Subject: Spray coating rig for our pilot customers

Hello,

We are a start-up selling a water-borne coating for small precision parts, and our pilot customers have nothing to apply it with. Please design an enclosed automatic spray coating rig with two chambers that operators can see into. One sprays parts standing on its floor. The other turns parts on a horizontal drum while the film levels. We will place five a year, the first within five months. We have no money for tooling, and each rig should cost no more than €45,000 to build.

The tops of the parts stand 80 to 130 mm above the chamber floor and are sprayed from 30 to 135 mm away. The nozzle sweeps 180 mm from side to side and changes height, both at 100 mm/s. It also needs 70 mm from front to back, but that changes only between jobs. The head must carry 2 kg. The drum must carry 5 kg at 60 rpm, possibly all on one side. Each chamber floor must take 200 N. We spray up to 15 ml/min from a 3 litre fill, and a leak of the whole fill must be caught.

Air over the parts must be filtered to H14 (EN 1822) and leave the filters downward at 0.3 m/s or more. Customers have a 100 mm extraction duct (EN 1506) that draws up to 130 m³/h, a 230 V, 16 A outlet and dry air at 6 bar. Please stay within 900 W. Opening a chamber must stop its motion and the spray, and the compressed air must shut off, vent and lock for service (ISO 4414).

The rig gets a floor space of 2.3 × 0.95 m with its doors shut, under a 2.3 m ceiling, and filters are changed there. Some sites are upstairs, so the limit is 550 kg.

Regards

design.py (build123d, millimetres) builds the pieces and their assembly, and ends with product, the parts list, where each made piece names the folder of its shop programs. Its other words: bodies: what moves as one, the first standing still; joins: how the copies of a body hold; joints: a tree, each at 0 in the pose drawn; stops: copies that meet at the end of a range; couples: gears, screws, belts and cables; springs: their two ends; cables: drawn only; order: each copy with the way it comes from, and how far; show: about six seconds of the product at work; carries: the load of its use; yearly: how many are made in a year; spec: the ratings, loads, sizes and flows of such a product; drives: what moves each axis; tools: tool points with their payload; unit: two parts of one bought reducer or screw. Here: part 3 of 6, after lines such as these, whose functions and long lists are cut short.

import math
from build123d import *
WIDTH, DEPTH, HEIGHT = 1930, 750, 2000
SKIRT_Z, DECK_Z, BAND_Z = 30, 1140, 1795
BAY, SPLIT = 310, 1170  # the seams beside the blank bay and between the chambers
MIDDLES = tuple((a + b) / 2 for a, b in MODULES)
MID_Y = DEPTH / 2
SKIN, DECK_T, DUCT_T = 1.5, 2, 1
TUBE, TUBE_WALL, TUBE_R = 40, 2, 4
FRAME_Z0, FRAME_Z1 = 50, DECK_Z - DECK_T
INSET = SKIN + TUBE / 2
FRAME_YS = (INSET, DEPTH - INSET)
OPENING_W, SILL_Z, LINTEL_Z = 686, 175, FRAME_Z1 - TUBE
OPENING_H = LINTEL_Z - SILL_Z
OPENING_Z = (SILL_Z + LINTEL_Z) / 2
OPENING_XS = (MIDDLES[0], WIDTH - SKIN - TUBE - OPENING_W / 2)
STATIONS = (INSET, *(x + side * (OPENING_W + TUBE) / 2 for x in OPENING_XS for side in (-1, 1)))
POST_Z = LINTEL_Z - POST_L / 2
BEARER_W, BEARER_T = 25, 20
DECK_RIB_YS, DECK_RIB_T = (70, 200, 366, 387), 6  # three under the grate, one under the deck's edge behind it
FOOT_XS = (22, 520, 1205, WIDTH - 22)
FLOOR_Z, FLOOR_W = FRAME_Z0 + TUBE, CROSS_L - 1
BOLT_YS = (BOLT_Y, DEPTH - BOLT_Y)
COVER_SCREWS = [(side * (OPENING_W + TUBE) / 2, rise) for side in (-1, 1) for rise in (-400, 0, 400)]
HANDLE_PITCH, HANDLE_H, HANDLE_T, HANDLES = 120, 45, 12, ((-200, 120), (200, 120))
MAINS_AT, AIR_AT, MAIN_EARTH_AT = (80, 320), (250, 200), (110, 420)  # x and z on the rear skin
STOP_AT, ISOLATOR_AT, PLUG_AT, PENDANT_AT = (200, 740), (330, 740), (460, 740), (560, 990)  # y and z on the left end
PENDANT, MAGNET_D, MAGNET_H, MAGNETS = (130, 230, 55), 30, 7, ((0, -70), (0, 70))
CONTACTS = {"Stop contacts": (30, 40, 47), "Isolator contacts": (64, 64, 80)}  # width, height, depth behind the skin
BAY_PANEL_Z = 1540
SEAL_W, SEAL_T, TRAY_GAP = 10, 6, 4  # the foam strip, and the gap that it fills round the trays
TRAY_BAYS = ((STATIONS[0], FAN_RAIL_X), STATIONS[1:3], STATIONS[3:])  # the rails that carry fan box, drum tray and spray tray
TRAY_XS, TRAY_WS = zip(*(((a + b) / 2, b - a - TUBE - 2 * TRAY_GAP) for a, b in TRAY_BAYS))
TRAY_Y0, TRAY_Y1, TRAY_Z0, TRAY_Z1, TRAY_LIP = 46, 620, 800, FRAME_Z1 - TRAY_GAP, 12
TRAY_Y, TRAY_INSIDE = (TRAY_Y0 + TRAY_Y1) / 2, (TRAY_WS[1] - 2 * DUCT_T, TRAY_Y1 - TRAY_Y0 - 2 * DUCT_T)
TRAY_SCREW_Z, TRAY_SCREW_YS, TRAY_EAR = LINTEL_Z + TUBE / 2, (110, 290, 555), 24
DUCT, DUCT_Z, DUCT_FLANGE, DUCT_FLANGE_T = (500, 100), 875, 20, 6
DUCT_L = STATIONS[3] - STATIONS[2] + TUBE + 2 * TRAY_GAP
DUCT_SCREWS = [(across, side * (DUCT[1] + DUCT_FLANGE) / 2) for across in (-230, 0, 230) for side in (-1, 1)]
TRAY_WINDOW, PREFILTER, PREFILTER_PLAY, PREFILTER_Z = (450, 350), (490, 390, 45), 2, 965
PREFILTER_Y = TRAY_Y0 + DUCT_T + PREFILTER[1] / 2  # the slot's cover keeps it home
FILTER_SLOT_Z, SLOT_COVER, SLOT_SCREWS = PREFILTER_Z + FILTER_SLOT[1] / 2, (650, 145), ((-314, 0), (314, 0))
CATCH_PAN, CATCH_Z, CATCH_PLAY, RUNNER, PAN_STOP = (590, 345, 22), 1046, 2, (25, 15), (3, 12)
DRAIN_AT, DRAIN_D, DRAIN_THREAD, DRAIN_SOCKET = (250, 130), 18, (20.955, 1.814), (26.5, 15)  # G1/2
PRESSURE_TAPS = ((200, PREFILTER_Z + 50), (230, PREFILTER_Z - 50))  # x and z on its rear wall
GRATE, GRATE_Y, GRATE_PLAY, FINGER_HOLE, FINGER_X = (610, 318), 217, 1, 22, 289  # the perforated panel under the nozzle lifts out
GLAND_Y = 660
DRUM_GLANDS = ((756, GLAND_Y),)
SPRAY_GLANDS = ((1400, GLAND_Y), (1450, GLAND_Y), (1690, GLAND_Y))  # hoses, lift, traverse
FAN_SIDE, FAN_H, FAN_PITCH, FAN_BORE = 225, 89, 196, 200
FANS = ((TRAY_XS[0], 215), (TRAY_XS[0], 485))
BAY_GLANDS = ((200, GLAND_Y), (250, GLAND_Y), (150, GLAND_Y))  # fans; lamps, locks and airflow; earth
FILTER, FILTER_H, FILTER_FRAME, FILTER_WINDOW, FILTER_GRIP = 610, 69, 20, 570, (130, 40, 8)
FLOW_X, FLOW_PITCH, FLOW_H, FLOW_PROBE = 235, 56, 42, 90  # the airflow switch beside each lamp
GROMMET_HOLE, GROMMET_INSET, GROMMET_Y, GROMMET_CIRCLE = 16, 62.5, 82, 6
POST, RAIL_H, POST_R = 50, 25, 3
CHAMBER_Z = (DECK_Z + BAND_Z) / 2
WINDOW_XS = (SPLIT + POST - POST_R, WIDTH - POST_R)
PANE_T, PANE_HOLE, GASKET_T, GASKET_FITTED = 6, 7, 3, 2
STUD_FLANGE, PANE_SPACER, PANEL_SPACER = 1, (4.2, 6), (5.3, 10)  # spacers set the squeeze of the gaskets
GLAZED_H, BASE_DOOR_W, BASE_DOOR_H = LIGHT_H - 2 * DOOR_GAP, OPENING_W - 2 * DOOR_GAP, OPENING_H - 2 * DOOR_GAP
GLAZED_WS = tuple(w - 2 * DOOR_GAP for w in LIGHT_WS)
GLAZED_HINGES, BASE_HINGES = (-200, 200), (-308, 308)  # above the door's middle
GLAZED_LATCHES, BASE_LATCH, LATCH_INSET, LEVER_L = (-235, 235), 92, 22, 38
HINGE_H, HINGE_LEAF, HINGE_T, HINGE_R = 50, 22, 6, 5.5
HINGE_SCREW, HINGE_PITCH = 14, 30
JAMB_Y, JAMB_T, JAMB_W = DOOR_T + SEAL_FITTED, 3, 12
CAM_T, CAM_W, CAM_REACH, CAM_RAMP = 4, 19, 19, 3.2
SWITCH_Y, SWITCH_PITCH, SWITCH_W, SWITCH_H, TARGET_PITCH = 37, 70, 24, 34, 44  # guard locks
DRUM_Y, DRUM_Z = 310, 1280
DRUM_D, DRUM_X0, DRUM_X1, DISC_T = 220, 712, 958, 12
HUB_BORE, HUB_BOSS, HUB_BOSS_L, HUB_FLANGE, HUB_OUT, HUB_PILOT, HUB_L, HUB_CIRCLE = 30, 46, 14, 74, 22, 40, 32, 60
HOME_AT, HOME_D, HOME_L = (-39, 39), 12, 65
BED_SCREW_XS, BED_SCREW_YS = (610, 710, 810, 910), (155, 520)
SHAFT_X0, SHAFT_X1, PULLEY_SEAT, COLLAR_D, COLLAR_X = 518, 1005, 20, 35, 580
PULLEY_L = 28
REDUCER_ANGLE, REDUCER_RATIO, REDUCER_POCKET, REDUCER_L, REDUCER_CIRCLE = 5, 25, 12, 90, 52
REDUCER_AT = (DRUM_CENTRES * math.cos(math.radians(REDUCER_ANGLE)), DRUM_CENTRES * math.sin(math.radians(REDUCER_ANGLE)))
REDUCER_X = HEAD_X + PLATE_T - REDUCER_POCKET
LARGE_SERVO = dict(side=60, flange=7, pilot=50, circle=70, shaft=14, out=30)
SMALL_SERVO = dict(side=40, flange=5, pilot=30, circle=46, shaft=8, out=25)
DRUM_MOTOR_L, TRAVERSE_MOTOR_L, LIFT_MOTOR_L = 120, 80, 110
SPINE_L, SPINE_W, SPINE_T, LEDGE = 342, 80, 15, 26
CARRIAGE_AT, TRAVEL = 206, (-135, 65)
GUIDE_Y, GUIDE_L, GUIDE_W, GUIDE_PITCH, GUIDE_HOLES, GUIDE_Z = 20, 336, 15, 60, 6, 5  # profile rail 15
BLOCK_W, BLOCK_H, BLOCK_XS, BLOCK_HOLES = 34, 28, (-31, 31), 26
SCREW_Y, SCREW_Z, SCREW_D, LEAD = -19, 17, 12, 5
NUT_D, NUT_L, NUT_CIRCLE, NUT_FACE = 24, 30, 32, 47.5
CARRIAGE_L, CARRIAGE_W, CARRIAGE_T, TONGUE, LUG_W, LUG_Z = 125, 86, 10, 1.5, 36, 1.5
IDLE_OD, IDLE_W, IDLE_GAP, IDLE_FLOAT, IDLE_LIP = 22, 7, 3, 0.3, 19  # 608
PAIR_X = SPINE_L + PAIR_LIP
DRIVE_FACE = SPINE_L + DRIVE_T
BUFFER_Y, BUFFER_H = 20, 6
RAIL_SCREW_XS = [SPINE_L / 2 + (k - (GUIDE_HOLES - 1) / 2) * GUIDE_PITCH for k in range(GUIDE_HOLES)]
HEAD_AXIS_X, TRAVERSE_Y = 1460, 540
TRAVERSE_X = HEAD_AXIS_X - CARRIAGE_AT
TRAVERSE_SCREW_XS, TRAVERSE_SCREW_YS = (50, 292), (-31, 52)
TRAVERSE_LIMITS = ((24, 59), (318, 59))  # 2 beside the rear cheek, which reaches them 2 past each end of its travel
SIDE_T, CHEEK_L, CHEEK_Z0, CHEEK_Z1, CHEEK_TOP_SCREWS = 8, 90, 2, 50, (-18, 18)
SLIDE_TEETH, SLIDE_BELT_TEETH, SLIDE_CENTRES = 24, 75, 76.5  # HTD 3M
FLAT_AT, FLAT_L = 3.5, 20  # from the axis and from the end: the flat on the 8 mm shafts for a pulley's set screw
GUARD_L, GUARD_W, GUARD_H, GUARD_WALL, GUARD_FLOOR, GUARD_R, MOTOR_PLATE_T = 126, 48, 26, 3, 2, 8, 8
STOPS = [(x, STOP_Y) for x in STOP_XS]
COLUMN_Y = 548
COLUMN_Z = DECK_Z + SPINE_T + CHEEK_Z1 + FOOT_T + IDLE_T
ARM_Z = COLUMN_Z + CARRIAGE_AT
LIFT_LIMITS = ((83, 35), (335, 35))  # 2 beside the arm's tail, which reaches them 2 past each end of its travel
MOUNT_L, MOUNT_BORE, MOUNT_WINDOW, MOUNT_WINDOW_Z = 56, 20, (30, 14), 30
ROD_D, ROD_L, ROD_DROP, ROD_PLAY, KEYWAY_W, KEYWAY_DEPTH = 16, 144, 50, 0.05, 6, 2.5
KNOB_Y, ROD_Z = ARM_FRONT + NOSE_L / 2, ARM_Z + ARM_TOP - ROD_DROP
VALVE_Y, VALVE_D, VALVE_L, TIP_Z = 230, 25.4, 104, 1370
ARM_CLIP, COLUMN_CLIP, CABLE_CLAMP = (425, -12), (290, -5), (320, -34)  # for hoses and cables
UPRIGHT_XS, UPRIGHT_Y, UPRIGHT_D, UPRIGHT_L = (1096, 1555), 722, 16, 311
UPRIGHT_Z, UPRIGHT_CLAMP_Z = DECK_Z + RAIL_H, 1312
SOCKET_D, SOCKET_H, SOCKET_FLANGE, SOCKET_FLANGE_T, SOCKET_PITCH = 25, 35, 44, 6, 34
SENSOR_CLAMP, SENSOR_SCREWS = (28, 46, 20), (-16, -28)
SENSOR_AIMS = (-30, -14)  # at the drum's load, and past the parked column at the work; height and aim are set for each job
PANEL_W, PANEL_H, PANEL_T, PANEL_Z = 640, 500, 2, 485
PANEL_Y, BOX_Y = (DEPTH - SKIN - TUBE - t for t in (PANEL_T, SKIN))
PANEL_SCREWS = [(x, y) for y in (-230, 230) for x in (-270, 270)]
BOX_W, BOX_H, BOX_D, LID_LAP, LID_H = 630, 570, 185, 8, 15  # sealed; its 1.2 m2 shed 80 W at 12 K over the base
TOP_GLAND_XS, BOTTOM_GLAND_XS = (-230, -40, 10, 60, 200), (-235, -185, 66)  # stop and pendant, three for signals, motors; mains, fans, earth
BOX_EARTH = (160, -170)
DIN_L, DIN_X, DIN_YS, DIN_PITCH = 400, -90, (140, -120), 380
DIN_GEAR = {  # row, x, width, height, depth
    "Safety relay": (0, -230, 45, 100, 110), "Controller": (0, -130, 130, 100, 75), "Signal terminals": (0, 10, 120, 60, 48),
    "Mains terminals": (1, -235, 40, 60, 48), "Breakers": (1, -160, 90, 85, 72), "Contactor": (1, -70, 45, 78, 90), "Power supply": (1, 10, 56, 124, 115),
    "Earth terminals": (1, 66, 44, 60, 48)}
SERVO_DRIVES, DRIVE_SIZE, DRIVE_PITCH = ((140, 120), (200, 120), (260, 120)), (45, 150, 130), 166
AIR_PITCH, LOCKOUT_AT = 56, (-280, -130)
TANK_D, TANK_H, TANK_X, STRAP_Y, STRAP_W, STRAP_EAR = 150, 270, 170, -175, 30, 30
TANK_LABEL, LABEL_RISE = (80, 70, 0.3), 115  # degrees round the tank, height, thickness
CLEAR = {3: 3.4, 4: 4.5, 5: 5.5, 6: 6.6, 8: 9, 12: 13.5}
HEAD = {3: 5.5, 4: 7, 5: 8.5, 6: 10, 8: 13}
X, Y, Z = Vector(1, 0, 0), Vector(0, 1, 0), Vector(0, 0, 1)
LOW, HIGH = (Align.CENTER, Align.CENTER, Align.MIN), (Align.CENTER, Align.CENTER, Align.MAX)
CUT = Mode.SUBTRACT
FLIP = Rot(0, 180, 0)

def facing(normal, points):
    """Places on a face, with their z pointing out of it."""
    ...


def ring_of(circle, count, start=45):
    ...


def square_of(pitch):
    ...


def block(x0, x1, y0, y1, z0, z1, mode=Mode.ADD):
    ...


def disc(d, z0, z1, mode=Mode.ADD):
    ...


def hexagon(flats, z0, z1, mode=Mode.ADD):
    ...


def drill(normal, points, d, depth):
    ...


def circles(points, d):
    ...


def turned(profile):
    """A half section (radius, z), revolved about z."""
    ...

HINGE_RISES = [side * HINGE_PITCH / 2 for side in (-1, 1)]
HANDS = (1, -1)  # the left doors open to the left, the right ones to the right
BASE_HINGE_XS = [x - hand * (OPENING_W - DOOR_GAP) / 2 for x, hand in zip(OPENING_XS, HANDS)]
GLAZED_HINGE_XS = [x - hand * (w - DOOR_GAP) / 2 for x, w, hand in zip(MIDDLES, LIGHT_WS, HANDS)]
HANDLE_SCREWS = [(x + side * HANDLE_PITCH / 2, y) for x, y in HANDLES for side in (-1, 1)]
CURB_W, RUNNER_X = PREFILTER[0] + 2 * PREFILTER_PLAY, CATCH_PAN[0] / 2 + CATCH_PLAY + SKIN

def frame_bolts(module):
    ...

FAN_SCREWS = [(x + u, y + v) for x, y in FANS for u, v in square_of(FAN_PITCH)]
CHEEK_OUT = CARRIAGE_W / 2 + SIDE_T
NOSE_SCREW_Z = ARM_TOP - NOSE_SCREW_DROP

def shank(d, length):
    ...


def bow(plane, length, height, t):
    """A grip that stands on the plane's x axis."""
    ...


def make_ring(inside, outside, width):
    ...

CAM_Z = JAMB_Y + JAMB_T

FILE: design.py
def make_latch_wing():
    with BuildPart() as wing:
        turned([(0, -20), (7, -20), (9, -12), (9, -4.05), (4, -4.05), (4, CAM_Z), (0, CAM_Z)])
        with BuildSketch(Plane.YZ):  # the lever hangs down when the door is latched
            with Locations((-9, -31)):
                RectangleRounded(LEVER_L + 9, 13, 5, align=Align.MIN)
        extrude(amount=5, both=True)
        with Locations((0, 0, 8.05)):
            Cylinder(6, 5.9, arc_size=45, align=None)
        block(-2.75, 2.75, -2.75, 2.75, CAM_Z, CAM_Z + CAM_T)
    return wing.part


def make_latch_cam():
    with BuildPart() as cam:
        with BuildSketch(Plane.XY.offset(CAM_Z)):
            with Locations((CAM_REACH / 2 - 4, 0)):
                RectangleRounded(CAM_REACH + 8, CAM_W, 8)
            Rectangle(5.5, 5.5, mode=CUT)
        extrude(amount=CAM_T)
        with BuildSketch(Plane.YZ) as ramps:  # they draw the door on to its seal
            for side in (-1, 1):
                Polygon((side * 2, CAM_Z), (side * CAM_W / 2, CAM_Z), (side * CAM_W / 2, CAM_Z + CAM_RAMP), align=None)
        extrude(ramps.sketch.moved(Pos(7, 0, 0)), amount=CAM_REACH, dir=X, mode=CUT)
        disc(11, CAM_Z + CAM_T, CAM_Z + CAM_T + 3)  # the head of its screw
    return cam.part


def make_flanged_case(length, width, height, pitch, d, ear=3, body=None):
    """A bought device that lies on z = 0, with a screw hole near each end."""
    with BuildPart() as case:
        with BuildSketch():
            RectangleRounded(length, width, 2)
        extrude(amount=ear)
        with BuildSketch():
            RectangleRounded(body or pitch - HEAD[d] - 3, width, 2)
        extrude(amount=height)
        drill(Z, [(side * pitch / 2, 0, height) for side in (-1, 1)], CLEAR[d], height)
    return case.part


def make_door_target():
    """Its armature lies on the guard lock's face when the door is shut."""
    with BuildPart() as target:
        add(make_flanged_case(60, 14, SWITCH_Y - SWITCH_W / 2 - SKIN - 0.05, TARGET_PITCH, 5, ear=8, body=28))
        drill(Z, [(side * TARGET_PITCH / 2, 0, 8) for side in (-1, 1)], 6, 8)
    return target.part


# ---------------------------------------------------------------- bought drive parts


def make_servo(length, side, flange, pilot, circle, shaft, out, hole):
    """The case, from its flange at z = 0 back along z; the plug is at +y."""
    with BuildPart() as case:
        with BuildSketch():
            RectangleRounded(side, side, 0.08 * side)
        extrude(amount=length)
        with BuildSketch(Plane.XY.offset(flange)):  # room for the screw heads and the key
            with Locations(*ring_of(circle + 0.2 * side, 4)):
                RectangleRounded(0.34 * side, 0.34 * side, 0.1 * side)
        extrude(amount=length, mode=CUT)
        disc(pilot - 0.03, -2.5, 0)
        drill(-Z, [(x, y, 0) for x, y in ring_of(circle, 4)], hole, flange)
        block(-8, 8, side / 2, side / 2 + 12, length - 30, length - 6)
        disc(shaft + 0.06, -2.5, length - 16, CUT)
        disc(0.55 * side + 1, 12, 0.55 * length, CUT)
    return case.part


def make_servo_rotor(length, side, shaft, out, **_):
    with BuildPart() as rotor:
        shank(shaft, out)
        disc(shaft, 0, length - 17)
        disc(0.55 * side, 12.05, 0.55 * length - 0.05)
    return rotor.part


def shaft_flat(z0):
    radius = SMALL_SERVO["shaft"] / 2
    block(-radius, radius, -radius, -FLAT_AT, z0, z0 + FLAT_L, CUT)


def make_traverse_motor_rotor():
    with BuildPart() as rotor:
        add(make_servo_rotor(TRAVERSE_MOTOR_L, **SMALL_SERVO))
        shaft_flat(-SMALL_SERVO["out"])
    return rotor.part


def make_reducer_case():
    with BuildPart() as case:
        disc(60, 0, 60)
        disc(40, -3, 0)
        with BuildSketch(Plane.XY.offset(60)):
            RectangleRounded(60, 60, 5)
        extrude(amount=REDUCER_L - 60)
        disc(17.06, -3, 20, CUT)
        disc(45, 20, 46, CUT)
        disc(20.06, 46, 56, CUT)
        disc(30, 56, REDUCER_L, CUT)
        drill(Z, [(0, 0, REDUCER_L)], LARGE_SERVO["pilot"], 4)
        drill(-Z, [(x, y, 0) for x, y in ring_of(REDUCER_CIRCLE, 4)], 5, 10)
        drill(Z, [(x, y, REDUCER_L) for x, y in ring_of(LARGE_SERVO["circle"], 4)], 5, 12)
    return case.part


def make_reducer_output():
    with BuildPart() as carrier:
        shank(14, 36)
        disc(17, -10, 20.05)
        disc(44, 20.05, 40)
        with BuildSketch(Plane((0, 4, -23), x_dir=Z, z_dir=Y)):  # its key
            SlotOverall(20, 5)
        extrude(amount=5)
    return carrier.part


def make_reducer_input():
    with BuildPart() as sun:
        disc(30, 40.5, 45.95)
        disc(20, 45.95, 56.05)
        disc(27, 56.05, 82)
        disc(LARGE_SERVO["shaft"], 59, 82, CUT)
    return sun.part


HTD = {5: dict(depth=2.16, groove=3.2, line=0.572, back=1.168, belt=15, face=17, flange=1.5, hub=8, tooth=[(0.58, 1.942), (1.069, 1.608), (1.436, 0.969), (1.8, 0)]),
       3: dict(depth=1.28, groove=1.95, line=0.381, back=0.799, belt=9, face=10.3, flange=1.2, hub=7.5, tooth=[(0.354, 1.148), (0.653, 0.944), (0.877, 0.553), (1.1, 0)])}


def make_pulley(pitch, teeth, bore, hub, screw, key=None, phase=0):
    """The hub's end lies on z = 0; the keyway is at +y, the set screw at -y."""
    form = HTD[pitch]
    tips, z0 = teeth * pitch / math.pi - 2 * form["line"], form["hub"] + form["flange"]
    with BuildPart() as pulley:
        with BuildSketch(Plane.XY.offset(z0)):
            Circle(tips / 2)
            with PolarLocations(tips / 2, teeth, start_angle=phase):
                SlotOverall(2 * form["depth"], form["groove"], mode=CUT)
        extrude(amount=form["face"])
        disc(hub, 0, form["hub"])
        disc(tips + 4, form["hub"], z0)
        disc(tips + 4, z0 + form["face"], z0 + form["face"] + form["flange"])
        disc(bore, 0, PULLEY_L, CUT)
        if key:
            block(-key[0] / 2, key[0] / 2, 0, bore / 2 + key[1], 0, PULLEY_L, CUT)
        drill(-Y, [(0, -hub / 2, form["hub"] / 2)], screw, hub / 2)
    return pulley.part


def make_belt(pitch, teeth, first, second, centres):
    """An endless belt round a pulley at the origin and another on the x axis."""
    form = HTD[pitch]
    r1, r2 = (n * pitch / (2 * math.pi) for n in (first, second))
    lean = math.asin((r1 - r2) / centres)
    run, wrap = centres * math.cos(lean), r2 * (math.pi - 2 * lean)

    def point(s, h):
        if s < run:
            return (r1 + h) * math.sin(lean) + s * math.cos(lean), (r1 + h) * math.cos(lean) - s * math.sin(lean)
        if s < run + wrap:
            angle = math.pi / 2 - lean - (s - run) / r2
            return centres + (r2 + h) * math.cos(angle), (r2 + h) * math.sin(angle)
        if s < 2 * run + wrap:
            x, y = point(2 * run + wrap - s - 1e-9, h)
            return x, -y
        angle = lean - math.pi / 2 - (s - 2 * run - wrap) / r1
        return (r1 + h) * math.cos(angle), (r1 + h) * math.sin(angle)

    half = [(u, -form["line"] - depth) for u, depth in form["tooth"]]
    inside = [point((k + 0.5) * pitch + u, h) for k in range(teeth) for u, h in [(-u, h) for u, h in half[::-1]] + half]
    (x1, y1), (x2, y2) = point(0, form["back"]), point(run, form["back"])
    with BuildPart() as belt:
        with BuildLine() as back:
            Line((x1, y1), (x2, y2))
            ThreePointArc((x2, y2), (centres + r2 + form["back"], 0), (x2, -y2))
            Line((x2, -y2), (x1, -y1))
            ThreePointArc((x1, -y1), (-r1 - form["back"], 0), (x1, y1))
        extrude(Face(back.wire(), [Wire.make_polygon(inside)]), amount=form["belt"], dir=Z)
    return belt.part


def guide_section(play):
    wide, waist, high = GUIDE_W / 2 + play, 5.5 + play, 15
    with BuildSketch(Plane.YZ) as section:
        half = [(wide, -play), (wide, 0.45 * high), (waist, 0.58 * high), (waist, 0.68 * high), (wide, 0.8 * high), (wide, 0.95 * high + play), (wide - 0.75, high + play)]
        Polygon(*half, *[(-y, z) for y, z in half[::-1]], align=None)
    return section.sketch


def make_guide_rail():
    with BuildPart() as rail:
        extrude(guide_section(0), amount=GUIDE_L / 2, both=True)
        holes = [(x - SPINE_L / 2, 0, 15) for x in RAIL_SCREW_XS]
        drill(Z, holes, CLEAR[4], 15)
        drill(Z, holes, 7.5, 5.3)
    return rail.part


def make_guide_block():
    with BuildPart() as carriage:
        block(-19.7, 19.7, -BLOCK_W / 2, BLOCK_W / 2, 4.3, BLOCK_H)
        block(-30.7, 30.7, -16.5, 16.5, 4.3, BLOCK_H - 1.2)  # end caps and wipers
        extrude(guide_section(0.15), amount=31, both=True, mode=CUT)
        drill(Z, [(x, y, BLOCK_H) for x, y in square_of(BLOCK_HOLES)], 4, 5)
    return carriage.part


JOURNAL_END, SCREW_END = PAIR_X + 26, DRIVE_FACE + 29
IDLE_GROOVE = -IDLE_GAP - IDLE_W


def make_ball_screw():
    """z along the slide. The ball track is drawn at its major diameter"""
    with BuildPart() as screw:
        turned([(0, IDLE_GROOVE - 3), (3.6, IDLE_GROOVE - 3), (4, IDLE_GROOVE - 2.6), (4, IDLE_GROOVE - 0.9), (3.8, IDLE_GROOVE - 0.9), (3.8, IDLE_GROOVE), (4, IDLE_GROOVE),
                (4, -IDLE_GAP), (SCREW_D / 2, -IDLE_GAP), (SCREW_D / 2, PAIR_X), (5, PAIR_X), (5, JOURNAL_END), (4, JOURNAL_END), (4, SCREW_END - 0.5), (3.5, SCREW_END), (0, SCREW_END)])
        shaft_flat(SCREW_END - FLAT_L)
    return screw.part


def make_ball_nut():
    with BuildPart() as nut:
        with BuildSketch():
            Circle(20)
            Rectangle(40, 30, mode=Mode.INTERSECT)
            circles(ring_of(NUT_CIRCLE, 4), CLEAR[4])
        extrude(amount=10)
        disc(NUT_D - 0.02, -NUT_L, 0)
        disc(SCREW_D, -NUT_L, 10, CUT)
    return nut.part


def make_coupling():
    with BuildPart() as coupling:
        disc(19, 0, 26)
        for z in (9, 16):  # its two flexing discs
            add(make_ring(15, 20, 1).moved(Pos(0, 0, z)), mode=CUT)
        disc(8, 0, 26, CUT)
        drill(Y, [(6.3, 9.5, 4.5), (-6.3, 9.5, 21.5)], 3, 6)
    return coupling.part


def make_buffer():
    with BuildPart() as buffer:
        shank(4, 6)
        turned([(0, 0), (5, 0), (4, BUFFER_H), (0, BUFFER_H)])
    return buffer.part


KNOB_SHANK = ROD_DROP - ROD_D / 2 + KEYWAY_DEPTH + 4


def make_clamp_knob():
    """The dog point's tip lies on z = 0."""
    with BuildPart() as knob:
        turned([(0, 0), (KEYWAY_W / 2 - 0.03, 0), (KEYWAY_W / 2 - 0.03, 4), (4, 5), (4, KNOB_SHANK), (14, KNOB_SHANK), (15, KNOB_SHANK + 1), (15, KNOB_SHANK + 30), (13, KNOB_SHANK + 32), (0, KNOB_SHANK + 32)])
    return knob.part


# The spray valve, from its tip on z = 0: air cap, fluid chamber, cylinder with piston and spring, stroke knob
VALVE_CAP, FLUID_Z, AIR_Z, PISTON_Z, PISTON_T, SPRING_L, VALVE_KNOB, STROKE = 18, 32, 54, 60, 6, 19, 90, 1
SPRING_TOP, CAP_THREAD = PISTON_Z + PISTON_T + SPRING_L, 6
PORT_OUT = 24


def make_valve_body():
    r = VALVE_D / 2
    with BuildPart() as body:
        turned([(0.35, 0), (1.2, 0), (5, 10), (5, VALVE_CAP), (10, VALVE_CAP), (10, 44), (r, 48), (r, VALVE_KNOB), (9, VALVE_KNOB), (9, PISTON_Z - 8), (1.53, PISTON_Z - 8),
                (1.53, 38), (4, 38), (4, VALVE_CAP), (2.5, 12), (1.5, 6), (0.35, 2)])
        for way, z in ((X, AIR_Z), (-X, AIR_Z - 6), (Y, FLUID_Z)):  # control air, atomising air, fluid
            with Locations(*facing(way, [way * 9.5 + Z * z])):
                Cylinder(4.2, PORT_OUT - 9.5, align=LOW)
        drill(X, [(PORT_OUT, 0, AIR_Z)], 2.5, PORT_OUT - 5)
        drill(Y, [(0, PORT_OUT, FLUID_Z)], 2.5, PORT_OUT - 2)
        drill(-X, [(-PORT_OUT, 0, AIR_Z - 6)], 2.5, PORT_OUT - 6)
        drill(-Z, [(-6.5, 0, VALVE_CAP)], 2, AIR_Z - 6 - VALVE_CAP)
    return body.part


def make_valve_air_cap():
    with BuildPart() as cap:
        turned([(1.7, 0), (4.5, 0), (8.5, 12), (11.5, 16), (11.5, VALVE_CAP + CAP_THREAD), (10, VALVE_CAP + CAP_THREAD), (10, VALVE_CAP), (8, VALVE_CAP), (5.8, 10)])
    return cap.part


def make_valve_needle():
    top = PISTON_Z + PISTON_T
    with BuildPart() as needle:
        turned([(0, 0.8), (0.35, 2), (1.5, 6), (1.5, PISTON_Z), (8.97, PISTON_Z), (8.97, top), (3, top), (3, SPRING_TOP - STROKE), (0, SPRING_TOP - STROKE)])
    return needle.part


def make_valve_spring():  # the room that its coils fill
    return make_ring(9.8, 13, SPRING_L)


def make_valve_knob():
    with BuildPart() as knob:
        turned([(0, SPRING_TOP), (9, SPRING_TOP), (9, VALVE_KNOB), (11, VALVE_KNOB), (11, VALVE_KNOB + 4), (7, VALVE_KNOB + 5), (7, VALVE_L - 1), (6, VALVE_L), (0, VALVE_L)])
    return knob.part


def make_fan_housing():
    with BuildPart() as housing:
        with BuildSketch():
            RectangleRounded(FAN_SIDE, FAN_SIDE, 12)
            circles(square_of(FAN_PITCH), CLEAR[5])
        extrude(amount=6)
        disc(FAN_BORE + 8, 0, FAN_H)
        disc(FAN_BORE, 0, FAN_H, CUT)
        disc(80, FAN_H - 24, FAN_H)  # the motor, on four struts
        with Locations((0, 0, FAN_H)):
            with PolarLocations(0, 2, angular_range=180):
                Box(FAN_BORE + 4, 8, 8, align=HIGH)
        disc(12, 20, FAN_H - 24)
        disc(18, 14, 20)
    return housing.part


def make_fan_impeller():
    with BuildPart() as impeller:
        disc(84, 20.05, FAN_H - 24.05)
        with Locations((0, 0, 42)):
            with PolarLocations(68, 7):
                Box(56, 52, 2, rotation=(35, 0, 0))
        disc(12.06, 0, FAN_H, CUT)
    return impeller.part


# ---------------------------------------------------------------- bought air and electrical gear


def make_filter(width, length, height, frame):
    """A frame round pleated paper, drawn solid and with its gasket as squeezed"""
    with BuildPart() as element:
        Box(width, length, height, align=LOW)
        for z in (0, height - 4):
            block(frame - width / 2, width / 2 - frame, frame - length / 2, length / 2 - frame, z, z + 4, CUT)
    return element.part


def make_main_filter():
    with BuildPart() as element:
        add(make_filter(FILTER, FILTER, FILTER_H, FILTER_FRAME))
        for side in (-1, 1):
            bow(Plane((side * (FILTER - FILTER_FRAME) / 2, 0, FILTER_H), x_dir=Y, z_dir=X), *FILTER_GRIP)
    return element.part


def make_duct_link():
    """A fabric sleeve between two flanges, whose gaskets are drawn as squeezed"""
    width, height = DUCT
    with BuildPart() as link:
        with Locations((0, 0, 0), (0, 0, DUCT_L - DUCT_FLANGE_T)):
            Box(width + 2 * DUCT_FLANGE, height + 2 * DUCT_FLANGE, DUCT_FLANGE_T, align=LOW)
        Box(width + 2, height + 2, DUCT_L, align=LOW)
        Box(width, height, DUCT_L, align=LOW, mode=CUT)
        drill(Z, [(x, y, DUCT_L) for x, y in DUCT_SCREWS], 5, DUCT_L)
    return link.part


BALL_VALVE_MINI_D = 20.955  # thread, major diameter
BALL_VALVE_MINI_BORE = 10  # bore
BALL_VALVE_MINI_L = 48  # length, end to end
BALL_VALVE_MINI_DEEP = 11  # depth of the female thread
BALL_VALVE_MINI_MALE = 10.5  # length of the male thread
BALL_VALVE_MINI_AF = 25  # both hexagons, across flats
BALL_VALVE_MINI_BALL = 14.0  # ball diameter
BALL_VALVE_MINI_STEM = 5  # stem diameter
BALL_VALVE_MINI_H = 30  # from the pipe's axis to the handle's top
BALL_VALVE_MINI_REACH = 26  # length of the T handle


def make_ball_valve_mini_body():
    with BuildPart() as body:
        with BuildSketch(Plane.YZ.offset(BALL_VALVE_MINI_MALE - BALL_VALVE_MINI_L / 2)):
            Circle(BALL_VALVE_MINI_AF / 2 - 0.5)
        extrude(amount=BALL_VALVE_MINI_L - BALL_VALVE_MINI_MALE - 1)
        with BuildSketch(Plane.YZ.offset(BALL_VALVE_MINI_L / 2)):
            RegularPolygon(BALL_VALVE_MINI_AF / 2, 6, major_radius=False)
        extrude(amount=-BALL_VALVE_MINI_DEEP - 2)
        with BuildSketch(Plane.YZ.offset(BALL_VALVE_MINI_MALE - BALL_VALVE_MINI_L / 2)):  # a second hexagon, to screw the male end in
            RegularPolygon(BALL_VALVE_MINI_AF / 2, 6, major_radius=False)
        extrude(amount=5)
        with BuildSketch(Plane.YZ.offset(-BALL_VALVE_MINI_L / 2)):
            Circle(BALL_VALVE_MINI_D / 2)
        extrude(amount=BALL_VALVE_MINI_MALE + 1)
        chamfer(body.edges().group_by(Axis.X)[0], 0.06 * BALL_VALVE_MINI_D)
        Cylinder(BALL_VALVE_MINI_STEM / 2 + 2.5, 0.62 * BALL_VALVE_MINI_H, align=(Align.CENTER, Align.CENTER, Align.MIN))  # the stem's neck
        with Locations(Rotation(0, 90, 0)):
            Cylinder(BALL_VALVE_MINI_BORE / 2, BALL_VALVE_MINI_L, mode=Mode.SUBTRACT)
        with Locations(Location(((BALL_VALVE_MINI_L - BALL_VALVE_MINI_DEEP) / 2, 0, 0), (0, 90, 0))):
            Cylinder(BALL_VALVE_MINI_D / 2, BALL_VALVE_MINI_DEEP, mode=Mode.SUBTRACT)
        Sphere(BALL_VALVE_MINI_BALL / 2 + 0.15, mode=Mode.SUBTRACT)
        Cylinder(BALL_VALVE_MINI_STEM / 2 + 0.1, BALL_VALVE_MINI_H, align=(Align.CENTER, Align.CENTER, Align.MIN), mode=Mode.SUBTRACT)
    return body.part


def make_ball_valve_mini_handle():
    low = 0.62 * BALL_VALVE_MINI_H + 0.3
    with BuildPart() as handle:
        Sphere(BALL_VALVE_MINI_BALL / 2)
        Cylinder(BALL_VALVE_MINI_STEM / 2, low + 1, align=(Align.CENTER, Align.CENTER, Align.MIN))
        with Locations(Rotation(0, 90, 0)):
            Cylinder(BALL_VALVE_MINI_BORE / 2, BALL_VALVE_MINI_L, mode=Mode.SUBTRACT)
        with BuildSketch(Plane.XY.offset(low)):
            Circle(BALL_VALVE_MINI_STEM / 2 + 2.5)
            SlotOverall(BALL_VALVE_MINI_REACH, 5.5)
        extrude(amount=BALL_VALVE_MINI_H - low)
        fillet(handle.faces().sort_by(Axis.Z)[-1].edges(), 0.8)
        with Locations((0, 0, BALL_VALVE_MINI_H)):  # the screw that holds it on the stem
            Cylinder(2.2, 2.4, mode=Mode.SUBTRACT)
            with Locations((0, 0, -0.7)):
                Cylinder(2, 1.2)
                Box(2.6, 0.6, 1.4, mode=Mode.SUBTRACT)
    return handle.part


TAP_H = 16.7


def make_pressure_tap():  # its release collar is drawn as part of it
    with BuildPart() as fitting:
        turned([(1.25, -4), (2.5, -4), (2.5, 0), (4.9, 0), (4.9, 14.5), (4, 14.5), (4, TAP_H), (1.25, TAP_H)])
        hexagon(10, 0, 4)
        disc(2.5, 0, 4, CUT)
        disc(4.2, 1.7, TAP_H, CUT)
    return fitting.part


def make_airflow_switch():
    """The heated tip of its probe lies in the downflow."""
    with BuildPart() as switch:
        add(make_flanged_case(FLOW_PITCH + 14, 22, FLOW_H, FLOW_PITCH, 5))
        with Locations(*facing(-Y, [(0, 0, FLOW_H - 8)])):
            Cylinder(4, FLOW_PROBE, align=LOW)
    return switch.part


def make_gland():
    with BuildPart() as gland:
        turned([(9, -10), (12.5, -10), (12.5, 0), (14, 0), (14, 22), (11, 28), (9, 28)])
        hexagon(29, 0, 6)
        hexagon(29, 9, 19)
        disc(18, -10, 28, CUT)
    return gland.part


GROMMET_WAYS = ring_of(GROMMET_CIRCLE, 3, -90)


def make_grommet():
    """Its skin closes round three cables, so that no air passes the filter by."""
    r = GROMMET_HOLE / 2
    with BuildPart() as grommet:
        turned([(6, -2), (r + 2.5, -2), (r + 2.5, 0), (r, 0), (r, DECK_T), (r + 2.5, DECK_T), (r + 2.5, DECK_T + 2), (6, DECK_T + 2)])
        disc(13, 0.5, DECK_T - 0.5)
        drill(Z, [(x, y, DECK_T) for x, y in GROMMET_WAYS], 4, DECK_T)
    return grommet.part


LUG_L = 22


def make_earth_lug():
    with BuildPart() as lug:
        disc(12, 0, 1)
        block(0, 12, -2.5, 2.5, 0, 1)
        block(11, LUG_L, -3, 3, 0, 6)
        disc(6.4, 0, 1, CUT)
    return lug.part


def make_air_inlet():
    with BuildPart() as inlet:
        disc(20, -22, 0)
        hexagon(24, 0, 8)
        disc(6, -22, 8, CUT)
        disc(13.16, -3, 8, CUT)  # G1/4
    return inlet.part


def make_mains_inlet():
    with BuildPart() as inlet:
        turned([(0, -26), (11, -26), (11, -12), (12.5, -12), (12.5, 0), (14, 0), (14, 20), (11, 20), (11, 6), (0, 6)])
        hexagon(30, 0, 5)
        with Locations((0, 0, 6)):
            with PolarLocations(5.5, 3):  # live, neutral and earth pins
                Cylinder(1.2, 12, align=LOW)
        block(-1.5, 1.5, 9.5, 12, 6, 20)  # its key
    return inlet.part


PLUG_L, PENDANT_TAIL = 70, 35


def make_pendant_socket():
    with BuildPart() as socket:
        turned([(0, -20), (10, -20), (10, -12), (12.5, -12), (12.5, 0), (11.5, 0), (11.5, 18), (0, 18)])
        hexagon(30, 0, 5)
    return socket.part


def make_pendant_plug():  # its coupling nut is drawn as part of it
    with BuildPart() as plug:
        turned([(11.5, 8), (13.5, 8), (13.5, 30), (12, 32), (12, PLUG_L - 12), (7, PLUG_L), (0, PLUG_L), (0, 18), (11.5, 18)])
    return plug.part


def make_pendant():
    """The operator takes it to either door, where its magnets hold it on the base's front."""
    width, height, depth = PENDANT
    with BuildPart() as pendant:
        with BuildSketch():
            RectangleRounded(width, height, 18)
        extrude(amount=depth)
        fillet(pendant.edges().group_by(Axis.Z)[-1], 5)
        drill(-Z, [(x, y, 0) for x, y in MAGNETS], MAGNET_D + 0.2, MAGNET_H)
        block(-48, 48, -15, 40, depth - 1.5, depth, CUT)  # touch screen
        with Locations((0, -60, depth)):  # start, stop, reset and door release
            with GridLocations(26, 0, 4, 1):
                Cylinder(9, 3, align=LOW)
        with Locations((0, 80, depth)):  # emergency stop
            Cylinder(10, 12, align=LOW)
            with Locations((0, 0, 12)):
                Cone(16, 13, 10, align=LOW)
        with Locations(*facing(-Y, [(0, -height / 2, depth / 2)])):
            Cone(10, 6, PENDANT_TAIL, align=LOW)
    return pendant.part


def make_pendant_magnet():
    with BuildPart() as magnet:
        disc(MAGNET_D, 0, MAGNET_H)
    return magnet.part


BARREL = [(0, -20), (10.5, -20), (10.5, -14), (11, -14), (11, 0)]


def make_contacts(width, height, depth):
    """The contact block clips on to the barrel, behind the fixing ring."""
    with BuildPart() as contacts:
        block(-width / 2, width / 2, -height / 2, height / 2, -depth, -14)
        disc(21, -20, -14, CUT)
    return contacts.part


def make_panel_switch(head, rise):
    with BuildPart() as switch:
        turned([*BARREL, (14.75, 0), (14.75, rise / 3), (9, rise / 3), (9, rise / 2), (head / 2, rise / 2), (head / 2, rise - 3), (head / 2 - 4, rise), (0, rise)])
    return switch.part


def make_isolator():
    with BuildPart() as switch:
        turned([*BARREL, (0, 0)])
        with BuildSketch():
            RectangleRounded(48, 48, 4)
        extrude(amount=5)
        disc(30, 5, 14)
        block(-5, 5, -20, 20, 14, 30)
    return switch.part


def make_barrel_sensor():
    with BuildPart() as sensor:
        disc(HOME_D, -HOME_L, 0)
        disc(8, -HOME_L - 7, -HOME_L)
    return sensor.part


def make_limit_sensor():
    with BuildPart() as sensor:
        block(-14, 14, -6, 6, 0, 7)
        drill(Z, [(0, 0, 7)], CLEAR[3], 7)
    return sensor.part


def make_part_sensor():
    with BuildPart() as sensor:
        block(-11, 11, -26, 6, 0, 11)
        drill(Z, [(x - sum(SENSOR_SCREWS) / 2, 0, 11) for x in SENSOR_SCREWS], CLEAR[3], 11)
    return sensor.part


CLIP_OFFSET, CLIP_RISE = 15, 9


def make_hose_clip():
    with BuildPart() as clip:
        block(-6, CLIP_OFFSET, -5, 5, 0, 2)
        with BuildSketch(Plane.XZ):
            with Locations((CLIP_OFFSET, CLIP_RISE)):
                Circle(CLIP_RISE - 0.5)
                Circle(CLIP_RISE - 2.5, mode=CUT)
        extrude(amount=5, both=True)
        drill(Z, [(0, 0, 2)], CLEAR[4], 2)
    return clip.part


def din_section(play=0):
    half = [(13.5 + play, 0), (13.5 + play, 6.5 - play), (17.5 + play, 6.5 - play), (17.5 + play, 7.5 + play)]
    with BuildSketch(Plane.YZ) as section:
        Polygon(*half, *[(-y, z) for y, z in half[::-1]], align=None)
    return section.sketch


def make_din_rail():
    with BuildPart() as rail:
        extrude(din_section(), amount=DIN_L / 2, both=True)
        block(-DIN_L / 2, DIN_L / 2, -12.5, 12.5, 1, 7.5, CUT)
        drill(Z, [(side * DIN_PITCH / 2, 0, 1) for side in (-1, 1)], CLEAR[4], 1)
    return rail.part

def make_din_device(name):
    """Its foot hooks behind both lips of the rail; the terminals are on the shoulders."""
    _, _, width, height, depth = DIN_GEAR[name]
    with BuildPart() as device:
        block(-width / 2, width / 2, -height / 2, height / 2, 4, 0.7 * depth)
        block(-width / 2, width / 2, -0.28 * height, 0.28 * height, 4, depth)
        extrude(din_section(0.03), amount=width, both=True, mode=CUT)
        for side in (-1, 1):
            drill(Z, [((k + 0.5) * width / (width // 11) - width / 2, side * 0.39 * height, 0.7 * depth) for k in range(width // 11)], 4.5, 4)
    return device.part


def make_servo_drive():
    width, height, depth = DRIVE_SIZE
    with BuildPart() as drive:
        add(make_flanged_case(DRIVE_PITCH + 14, width, depth, DRIVE_PITCH, 4, body=height))
        for x0, x1 in ((-68, -38), (-33, -17), (-10, 20), (35, 65)):  # plugs for mains, 24 V with safe torque off, bus and motor
            block(x0, x1, -7, 7, depth, depth + 12)
    return drive.part


def make_lockout_valve():
    """The inlet is below, the outlet above; its knob takes a padlock when it is shut"""
    with BuildPart() as valve:
        add(make_flanged_case(AIR_PITCH + 12, 40, 46, AIR_PITCH, 4, body=42))
        disc(36, 46, 54)
        block(-5, 5, -22, 22, 54, 70)
        drill(X, [(5, 13, 62)], 8, 10)
    return valve.part


def make_regulator():
    with BuildPart() as regulator:
        add(make_flanged_case(AIR_PITCH + 12, 40, 46, AIR_PITCH, 4, body=42))
        with Locations(*facing(Y, [(0, 20, 25)])):
            Cylinder(15, 40, align=LOW)
        with Locations(*facing(-Y, [(0, -20, 25)])):
            Cylinder(17, 60, align=LOW)
        disc(12, 46, 52)
        disc(40, 52, 72)  # its gauge
    return regulator.part


def make_solenoid_valve():
    with BuildPart() as valve:
        add(make_flanged_case(AIR_PITCH + 12, 50, 30, AIR_PITCH, 4, body=28))
        block(-11, 11, 25, 60, 3, 33)
    return valve.part


def make_tank_label():
    """Bent round the tank's front. Its print is left out"""
    arc, height, t = TANK_LABEL
    with BuildPart() as label:
        with Locations(Rot(0, 0, -90 - arc / 2)):
            Cylinder(TANK_D / 2 + t, height, arc_size=arc, align=None)
        disc(TANK_D, 0, height, CUT)
    return label.part


def make_tank():
    r = TANK_D / 2
    with BuildPart() as tank:
        turned([(0, 0), (r - 4, 0), (r, 4), (r, TANK_H - 30), (r - 25, TANK_H - 10), (r - 25, TANK_H), (0, TANK_H), (0, TANK_H - 10), (r - 28, TANK_H - 12), (r - 2, TANK_H - 32), (r - 2, 5), (0, 5)])
        with Locations((-30, 0, TANK_H), (0, 0, TANK_H), (30, 0, TANK_H)):  # air in, level switch, fluid out
            Cylinder(7, 18, align=LOW)
    return tank.part


# ---------------------------------------------------------------- where the copies stand


def frame(origin, x, z):
    return Location(Plane(origin, x_dir=x, z_dir=z))


def front(x, y, z):
    return frame((x, y, z), X, -Y)


def side_on(x, y, z):
    return frame((x, y, z), Y, X)


def on_drum(x):
    return side_on(x, DRUM_Y, DRUM_Z)


def on_screw(x):
    return side_on(x, SCREW_Y, SCREW_Z)


def level(points, z, normal=Z):
    return facing(normal, [(x, y, z) for x, y in points])


def within(frames, places):
    return [outer * inner for outer in frames for inner in places]


TURN, ROLL = Rot(0, 0, 180), Rot(180, 0, 0)
TOP_Z, BOTTOM_Z = LINTEL_Z + TUBE / 2, FRAME_Z0 + TUBE / 2
FEET = [(x, y) for x in FOOT_XS for y in FRAME_YS]
FRAME_BOLTS = frame_bolts(0) + frame_bolts(1)
BAY_BOLTS = [(BAY / 2, y) for y in BOLT_YS]
FAN_BOX, *TRAYS = [Pos(x, 0, 0) for x in TRAY_XS]
TRAY_FACES = [(side * X, x + side * width / 2) for x, width in zip(TRAY_XS, TRAY_WS) for side in (-1, 1)]
TRAY_SIDES = [side_on(x - out.X * DUCT_T / 2, 0, 0) for out, x in TRAY_FACES]
TRAY_LIPS = [Pos(0, y + TRAY_LIP / 2, FRAME_Z1 - SEAL_T / 2) for y in (TRAY_Y0, TRAY_Y1)]
DUCT_LINKS = [side_on(x, TRAY_Y, DUCT_Z) for _, x in TRAY_FACES[1:-1:2]]
TAPS = within(TRAYS[1:], facing(Y, [(x, TRAY_Y1, z) for x, z in PRESSURE_TAPS]))
COCK = TRAYS[1] * frame((*DRAIN_AT, TRAY_Z0 - DRAIN_SOCKET[1] + BALL_VALVE_MINI_MALE - BALL_VALVE_MINI_L / 2), -Z, -Y)
PARKED = frame((0, *PENDANT_AT), -Y, -X)
COVERS = [front(x, DEPTH + SKIN, OPENING_Z) for x in OPENING_XS]
SHELVES = [Pos(x, MID_Y, BAND_Z) for x in MIDDLES]
ROOFS, BAY_HATCH = [Pos(x, MID_Y, HEIGHT) for x in MIDDLES], [frame((0, MID_Y, BAY_PANEL_Z), -Y, -X)]
HANDLED = [*within(COVERS, [FLIP]), BAY_HATCH[0] * Pos(0, 0, GASKET_FITTED + SKIN)]
TRAY_SLOTS = within(TRAYS, [front(0, TRAY_Y0, FILTER_SLOT_Z)])
WINDOWS = [frame((x, MID_Y, CHAMBER_Z), Y, -X) for x in WINDOW_XS]
GLAZED = [frame((x, 0, CHAMBER_Z), hand * X, Y) for x, hand in zip(MIDDLES, HANDS)]
BASE_DOORS = [frame((x, 0, OPENING_Z), hand * X, Y) for x, hand in zip(OPENING_XS, HANDS)]
DOORS = [(place, width, GLAZED_HINGES, GLAZED_LATCHES) for place, width in zip(GLAZED, GLAZED_WS)]
DOORS += [(place, BASE_DOOR_W, BASE_HINGES, [-hand * BASE_LATCH]) for place, hand in zip(BASE_DOORS, HANDS)]
HINGES = [Pos(x, -HINGE_T, middle + rise) * Rot(0, 90 - 90 * hand, 0) for xs, middle, rises in ((GLAZED_HINGE_XS, CHAMBER_Z, GLAZED_HINGES), (BASE_HINGE_XS, OPENING_Z, BASE_HINGES))
          for x, hand in zip(xs, HANDS) for rise in rises]
LATCHES = [place * Pos(width / 2 - LATCH_INSET, rise) for place, width, _, rises in DOORS for rise in rises]
LEVERS = [frame(latch.position, X, Y) for latch in LATCHES]
PANE_Z = SKIN + GASKET_FITTED
DOOR_SWITCHES = [frame((SPLIT - hand * POST, SWITCH_Y, CHAMBER_Z), Z, -hand * X) for hand in HANDS]
GLANDS = level(DRUM_GLANDS + SPRAY_GLANDS + BAY_GLANDS, DECK_Z)
MAINS_INLET, AIR_INLET = (facing(Y, [(x, DEPTH, z)]) for x, z in (MAINS_AT, AIR_AT))
BUTTONS = facing(-X, [(0, y, z) for y, z in (STOP_AT, ISOLATOR_AT)])
PLUG = facing(-X, [(0, *PLUG_AT)])
DISCS = [on_drum(DRUM_X0), on_drum(DRUM_X1) * FLIP]
HUBS = within(DISCS, [Pos(0, 0, -HUB_OUT)])
REDUCER = on_drum(REDUCER_X) * Pos(*REDUCER_AT)
DRUM_MOTOR = REDUCER * Pos(0, 0, REDUCER_L) * Rot(0, 0, -90)
DRUM_PULLEY, REDUCER_PULLEY = on_drum(SHAFT_X0), on_drum(SHAFT_X0 + PULLEY_L + HTD[5]["hub"]) * Pos(*REDUCER_AT) * FLIP
SLIDES = TRAVERSE, LIFT = Pos(TRAVERSE_X, TRAVERSE_Y, DECK_Z + SPINE_T), frame((HEAD_AXIS_X, COLUMN_Y, COLUMN_Z), Z, -Y)
CARRIAGES = within(SLIDES, [Pos(CARRIAGE_AT, 0, 0)])
MOTOR_PLATE, MOUNT = within(SLIDES, [on_screw(DRIVE_FACE)])
TRAVERSE_MOTOR, LIFT_MOTOR = MOTOR_PLATE * Pos(-SLIDE_CENTRES, 0) * FLIP, MOUNT * Pos(0, 0, MOUNT_L) * TURN
SLIDE_PULLEYS = within([MOTOR_PLATE], [Pos(x, 0, MOTOR_PLATE_T + 0.5) for x in (0, -SLIDE_CENTRES)])
CHEEKS = within(CARRIAGES[:1], [frame((0, side * CHEEK_OUT, 0), side * X, -side * Y) for side in (-1, 1)])
FOOT = CARRIAGES[0] * Pos(0, 0, CHEEK_Z1)
LIMITS = within([TRAVERSE], level(TRAVERSE_LIMITS, 0)) + within([LIFT], level(LIFT_LIMITS, -SPINE_T, -Z))
SKIRTED = [(TRAVERSE, 1), (LIFT, -1), (LIFT, 1)]
ARM_SIDES = [(side * X, HEAD_AXIS_X + side * CHEEK_OUT) for side in (-1, 1)]
HOLDER, VALVE = Pos(HEAD_AXIS_X, VALVE_Y, ROD_Z), Pos(HEAD_AXIS_X, VALVE_Y, TIP_Z)
CLIPS = [frame((HEAD_AXIS_X - COLUMN_CLIP[1], COLUMN_Y + SPINE_T, COLUMN_Z + COLUMN_CLIP[0]), -X, Y),
         frame((HEAD_AXIS_X - CARRIAGE_W / 2, ARM_CLIP[0], ARM_Z + NOSE_SCREW_Z + ARM_CLIP[1]), -Y, X)]
UPRIGHTS = [Pos(x, UPRIGHT_Y, UPRIGHT_Z) for x in UPRIGHT_XS]
COLUMN_CLAMP = frame((HEAD_AXIS_X - CABLE_CLAMP[1], COLUMN_Y + SPINE_T, COLUMN_Z + CABLE_CLAMP[0]), -X, Y)
SENSOR_CLAMPS = [Pos(x, UPRIGHT_Y, UPRIGHT_CLAMP_Z) * Rot(0, 0, aim) for x, aim in zip(UPRIGHT_XS, SENSOR_AIMS)]
PART_SENSORS = within(SENSOR_CLAMPS, [frame((-SENSOR_CLAMP[0] / 2, sum(SENSOR_SCREWS) / 2, SENSOR_CLAMP[2] / 2), -Y, -X)])
PANELS = ELECTRICS, PNEUMATICS = [front(x, y, PANEL_Z) for x, y in zip(OPENING_XS, (BOX_Y, PANEL_Y))]
TOP_GLANDS, BOTTOM_GLANDS = (level([(OPENING_XS[0] + x, GLAND_Y) for x in xs], PANEL_Z + side * BOX_H / 2, side * Z) for side, xs in ((1, TOP_GLAND_XS), (-1, BOTTOM_GLAND_XS)))
TANK_AT = (OPENING_XS[1] + TANK_X, PANEL_Y - TANK_D / 2, FLOOR_Z + SKIN + DUCT_T)
HOME_TIP = DRUM_X0 - 8
COVER_SEATS, PLATE_SEATS = within(COVERS, level(COVER_SCREWS, 0, -Z)), within(PANELS, level(PANEL_SCREWS, 0))
TRAY_SEATS = [place for out, x in TRAY_FACES for place in facing(-out, [(x - out.X * DUCT_T, y, TRAY_SCREW_Z) for y in TRAY_SCREW_YS])]
HINGE_SEATS = within(HINGES, facing(-Y, [(-HINGE_SCREW, 0, rise) for rise in HINGE_RISES]))
SWITCH_SEATS = within(DOOR_SWITCHES, level([(side * SWITCH_PITCH / 2, 0) for side in (-1, 1)], 3))
SOCKET_SEATS = within(UPRIGHTS, level([(side * SOCKET_PITCH / 2, 0) for side in (-1, 1)], SOCKET_FLANGE_T))
# An earth stud beside the mains inlet, and on the fan shelf, each deck, chamber frame, canopy, each base door and the control box
EARTHS = [frame((MAIN_EARTH_AT[0], DEPTH - SKIN, MAIN_EARTH_AT[1]), -Z, -Y), *(frame((x, GLAND_Y + 15, FRAME_Z1), X, -Z) for x in (70, 820, 1280)),
          frame((BAY + POST_R, GLAND_Y - 30, 1400), -Z, -X), frame((BAY / 2, DEPTH - SKIN, 1400), -Z, -Y),
          *(frame((x - hand * (BASE_DOOR_W / 2 - LATCH_INSET), SKIN, OPENING_Z), -Z, Y) for x, hand in zip(OPENING_XS, HANDS)), ELECTRICS * Pos(*BOX_EARTH) * Rot(0, 0, -90)]


def jambs(xs, z, width, height, upright):
    """Two strips in each door opening: beside the posts, or along its top and bottom."""
    ends = [Pos(side * (width - JAMB_W) / 2, 0) * Rot(0, 0, 90) if upright else Pos(0, side * (height - JAMB_W) / 2) for side in (-1, 1)]
    return within([front(x, JAMB_Y + JAMB_T / 2, z) for x in xs], ends)


PLACES = {
    # base
    "Bottom rail": [Pos(WIDTH / 2, y, BOTTOM_Z) for y in FRAME_YS],
    "Top rail": [Pos(WIDTH / 2, FRAME_YS[0], TOP_Z), Pos(WIDTH / 2, FRAME_YS[1], TOP_Z) * ROLL],
    "Cross rail": [Pos(x, MID_Y, BOTTOM_Z) for x in STATIONS],
    "Tray rail": [Pos(x, MID_Y, TOP_Z) * Rot(0, 180 * k, 0) for bay in TRAY_BAYS for k, x in enumerate(bay)],
    "Frame bush": level(FRAME_BOLTS, LINTEL_Z),
    "Frame sleeve": level(BAY_BOLTS, LINTEL_Z),
    "Base post": [Pos(STATIONS[k], FRAME_YS[j], POST_Z) for k, j in ((0, 0), (0, 1), (2, 0), (3, 0))],
    "Left hinge post": [Pos(STATIONS[1], INSET, POST_Z)],
    "Right hinge post": [Pos(STATIONS[4], INSET, POST_Z)],
    "Rear post": [Pos(x, FRAME_YS[1], POST_Z) for x in STATIONS[1:]],
    "Door sill": [Pos(x, INSET, SILL_Z - TUBE / 2) for x in OPENING_XS],
    "Plate rail": [Pos(x, FRAME_YS[1], PANEL_Z + y) for x in OPENING_XS for across, y in PANEL_SCREWS if across > 0],
    "Drum bearer": [Pos(OPENING_XS[0], y, FRAME_Z1) for y in BED_SCREW_YS],
    "Traverse bearer": [Pos(OPENING_XS[1], TRAVERSE_Y + y, FRAME_Z1) for y in TRAVERSE_SCREW_YS],
    "Deck rib": [Pos(OPENING_XS[1], y, FRAME_Z1 - BEARER_T / 2) for y in DECK_RIB_YS],
    "Floor": [Pos(WIDTH / 2, MID_Y, FLOOR_Z)],
    "Base jamb": jambs(OPENING_XS, OPENING_Z, OPENING_W, OPENING_H, True),
    "Base jamb rail": jambs(OPENING_XS, OPENING_Z, OPENING_W, OPENING_H, False),
    "Front skin": [front(0, SKIN, 0)],
    "Rear skin": [front(0, DEPTH, 0)],
    "Left skin": [side_on(0, 0, 0)],
    "Right skin": [side_on(WIDTH - SKIN, 0, 0)],
    "Foot weld nut": level(FEET, FRAME_Z0, -Z),
    "Foot lock nut": level(FEET, FRAME_Z0 - 10, -Z),
    "Levelling foot": level(FEET, 0),
    "Earth stud": EARTHS,
    "Earth lug": within(EARTHS, [Pos(0, 0, STUD_FLANGE)]),
    "Earth nut": within(EARTHS, [Pos(0, 0, STUD_FLANGE + 1)]),
    "Rear cover": COVERS,
    "Cover rivet nut": within(COVER_SEATS, [Pos(0, 0, -SKIN)]),
    "Cover screw": COVER_SEATS,
    "Handle": within(HANDLED, level(HANDLES, 0)),
    "Handle screw": within(HANDLED, level(HANDLE_SCREWS, -SKIN, -Z)),
    # return duct
    "Fan box": [FAN_BOX],
    "Return tray": TRAYS[:1],
    "Spray tray": TRAYS[1:],
    "Tray side": TRAY_SIDES[1:-1],
    "Blind side": [TRAY_SIDES[0], TRAY_SIDES[-1]],
    "Tray rivet nut": within(TRAY_SEATS, [Pos(0, 0, -DUCT_T - TRAY_GAP)]),
    "Tray spacer": within(TRAY_SEATS, [Pos(0, 0, -DUCT_T - TRAY_GAP)]),
    "Tray screw": TRAY_SEATS,
    "Tray seal": within(TRAYS, TRAY_LIPS),
    "Fan box seal": within([FAN_BOX], TRAY_LIPS),
    "Side seal": [side_on(x + out.X * SEAL_T / 2, 0, 0) for out, x in TRAY_FACES],
    "Duct link": DUCT_LINKS,
    "Link screw": within(DUCT_LINKS, level(DUCT_SCREWS, -DUCT_T, -Z) + level(DUCT_SCREWS, DUCT_L + DUCT_T)),
    "Prefilter ledge": within(TRAYS, [Pos(0, TRAY_Y, PREFILTER_Z) * FLIP]),
    "Prefilter curb": within(TRAYS, [Pos(0, TRAY_Y0 + DUCT_T, PREFILTER_Z)]),
    "Prefilter": within(TRAYS, [Pos(0, PREFILTER_Y, PREFILTER_Z)]),
    "Pan runner": within(TRAYS[1:], [Pos(RUNNER_X, TRAY_Y, CATCH_Z), Pos(-RUNNER_X, TRAY_Y, CATCH_Z) * TURN]),
    "Pan stop": [TRAYS[1] * Pos(0, TRAY_Y0 + DUCT_T + CATCH_PAN[1] + CATCH_PLAY + PAN_STOP[0] / 2, CATCH_Z + PAN_STOP[1] / 2)],
    "Catch pan": [TRAYS[1] * Pos(0, TRAY_Y0 + DUCT_T + CATCH_PAN[1] / 2, CATCH_Z)],
    "Drain socket": within(TRAYS[1:], level([DRAIN_AT], TRAY_Z0, -Z)),
    "Drain cock": [COCK],
    "Drain cock handle": [COCK * Rot(0, 0, -90)],  # shut
    "Pressure tap": TAPS,
    "Tap clinch nut": within(TAPS, [Pos(0, 0, -DUCT_T) * FLIP]),
    "Slot cover": TRAY_SLOTS,
    "Slot clinch nut": within(TRAY_SLOTS, level(SLOT_SCREWS, -DUCT_T, -Z)),
    "Thumb screw": within(TRAY_SLOTS, level(SLOT_SCREWS, SKIN)),
    # decks, inlets and controls
    "Drum deck": [Pos(0, 0, FRAME_Z1)],
    "Spray deck": [Pos(0, 0, FRAME_Z1)],
    "Grate": [Pos(OPENING_XS[1], GRATE_Y, FRAME_Z1)],
    "Fan shelf": [Pos(0, 0, FRAME_Z1)],
    "Fan": level(FANS, DECK_Z),
    "Fan impeller": level(FANS, DECK_Z),
    "Fan clinch nut": level(FAN_SCREWS, FRAME_Z1, -Z),
    "Fan screw": level(FAN_SCREWS, DECK_Z + 6),
    "Cable gland": GLANDS,
    "Gland nut": within(GLANDS, [Pos(0, 0, -DECK_T) * FLIP]),
    "Mains inlet": MAINS_INLET,
    "Mains inlet nut": within(MAINS_INLET, [Pos(0, 0, -SKIN) * FLIP]),
    "Air inlet": AIR_INLET,
    "Air inlet nut": within(AIR_INLET, [Pos(0, 0, -SKIN) * FLIP]),
    "Emergency stop": BUTTONS[:1],
    "Isolator": BUTTONS[1:],
    "Pendant": [PARKED],
    "Pendant magnet": [PARKED * Pos(x, y) for x, y in MAGNETS],
    "Pendant plug": PLUG,
    "Pendant socket": PLUG,
    "Pendant socket nut": within(PLUG, [Pos(0, 0, -SKIN) * FLIP]),
    "Button nut": within(BUTTONS, [Pos(0, 0, -SKIN) * FLIP]),
    **{name: [place] for name, place in zip(CONTACTS, BUTTONS)},
    "Work stop": level(STOPS, DECK_Z),
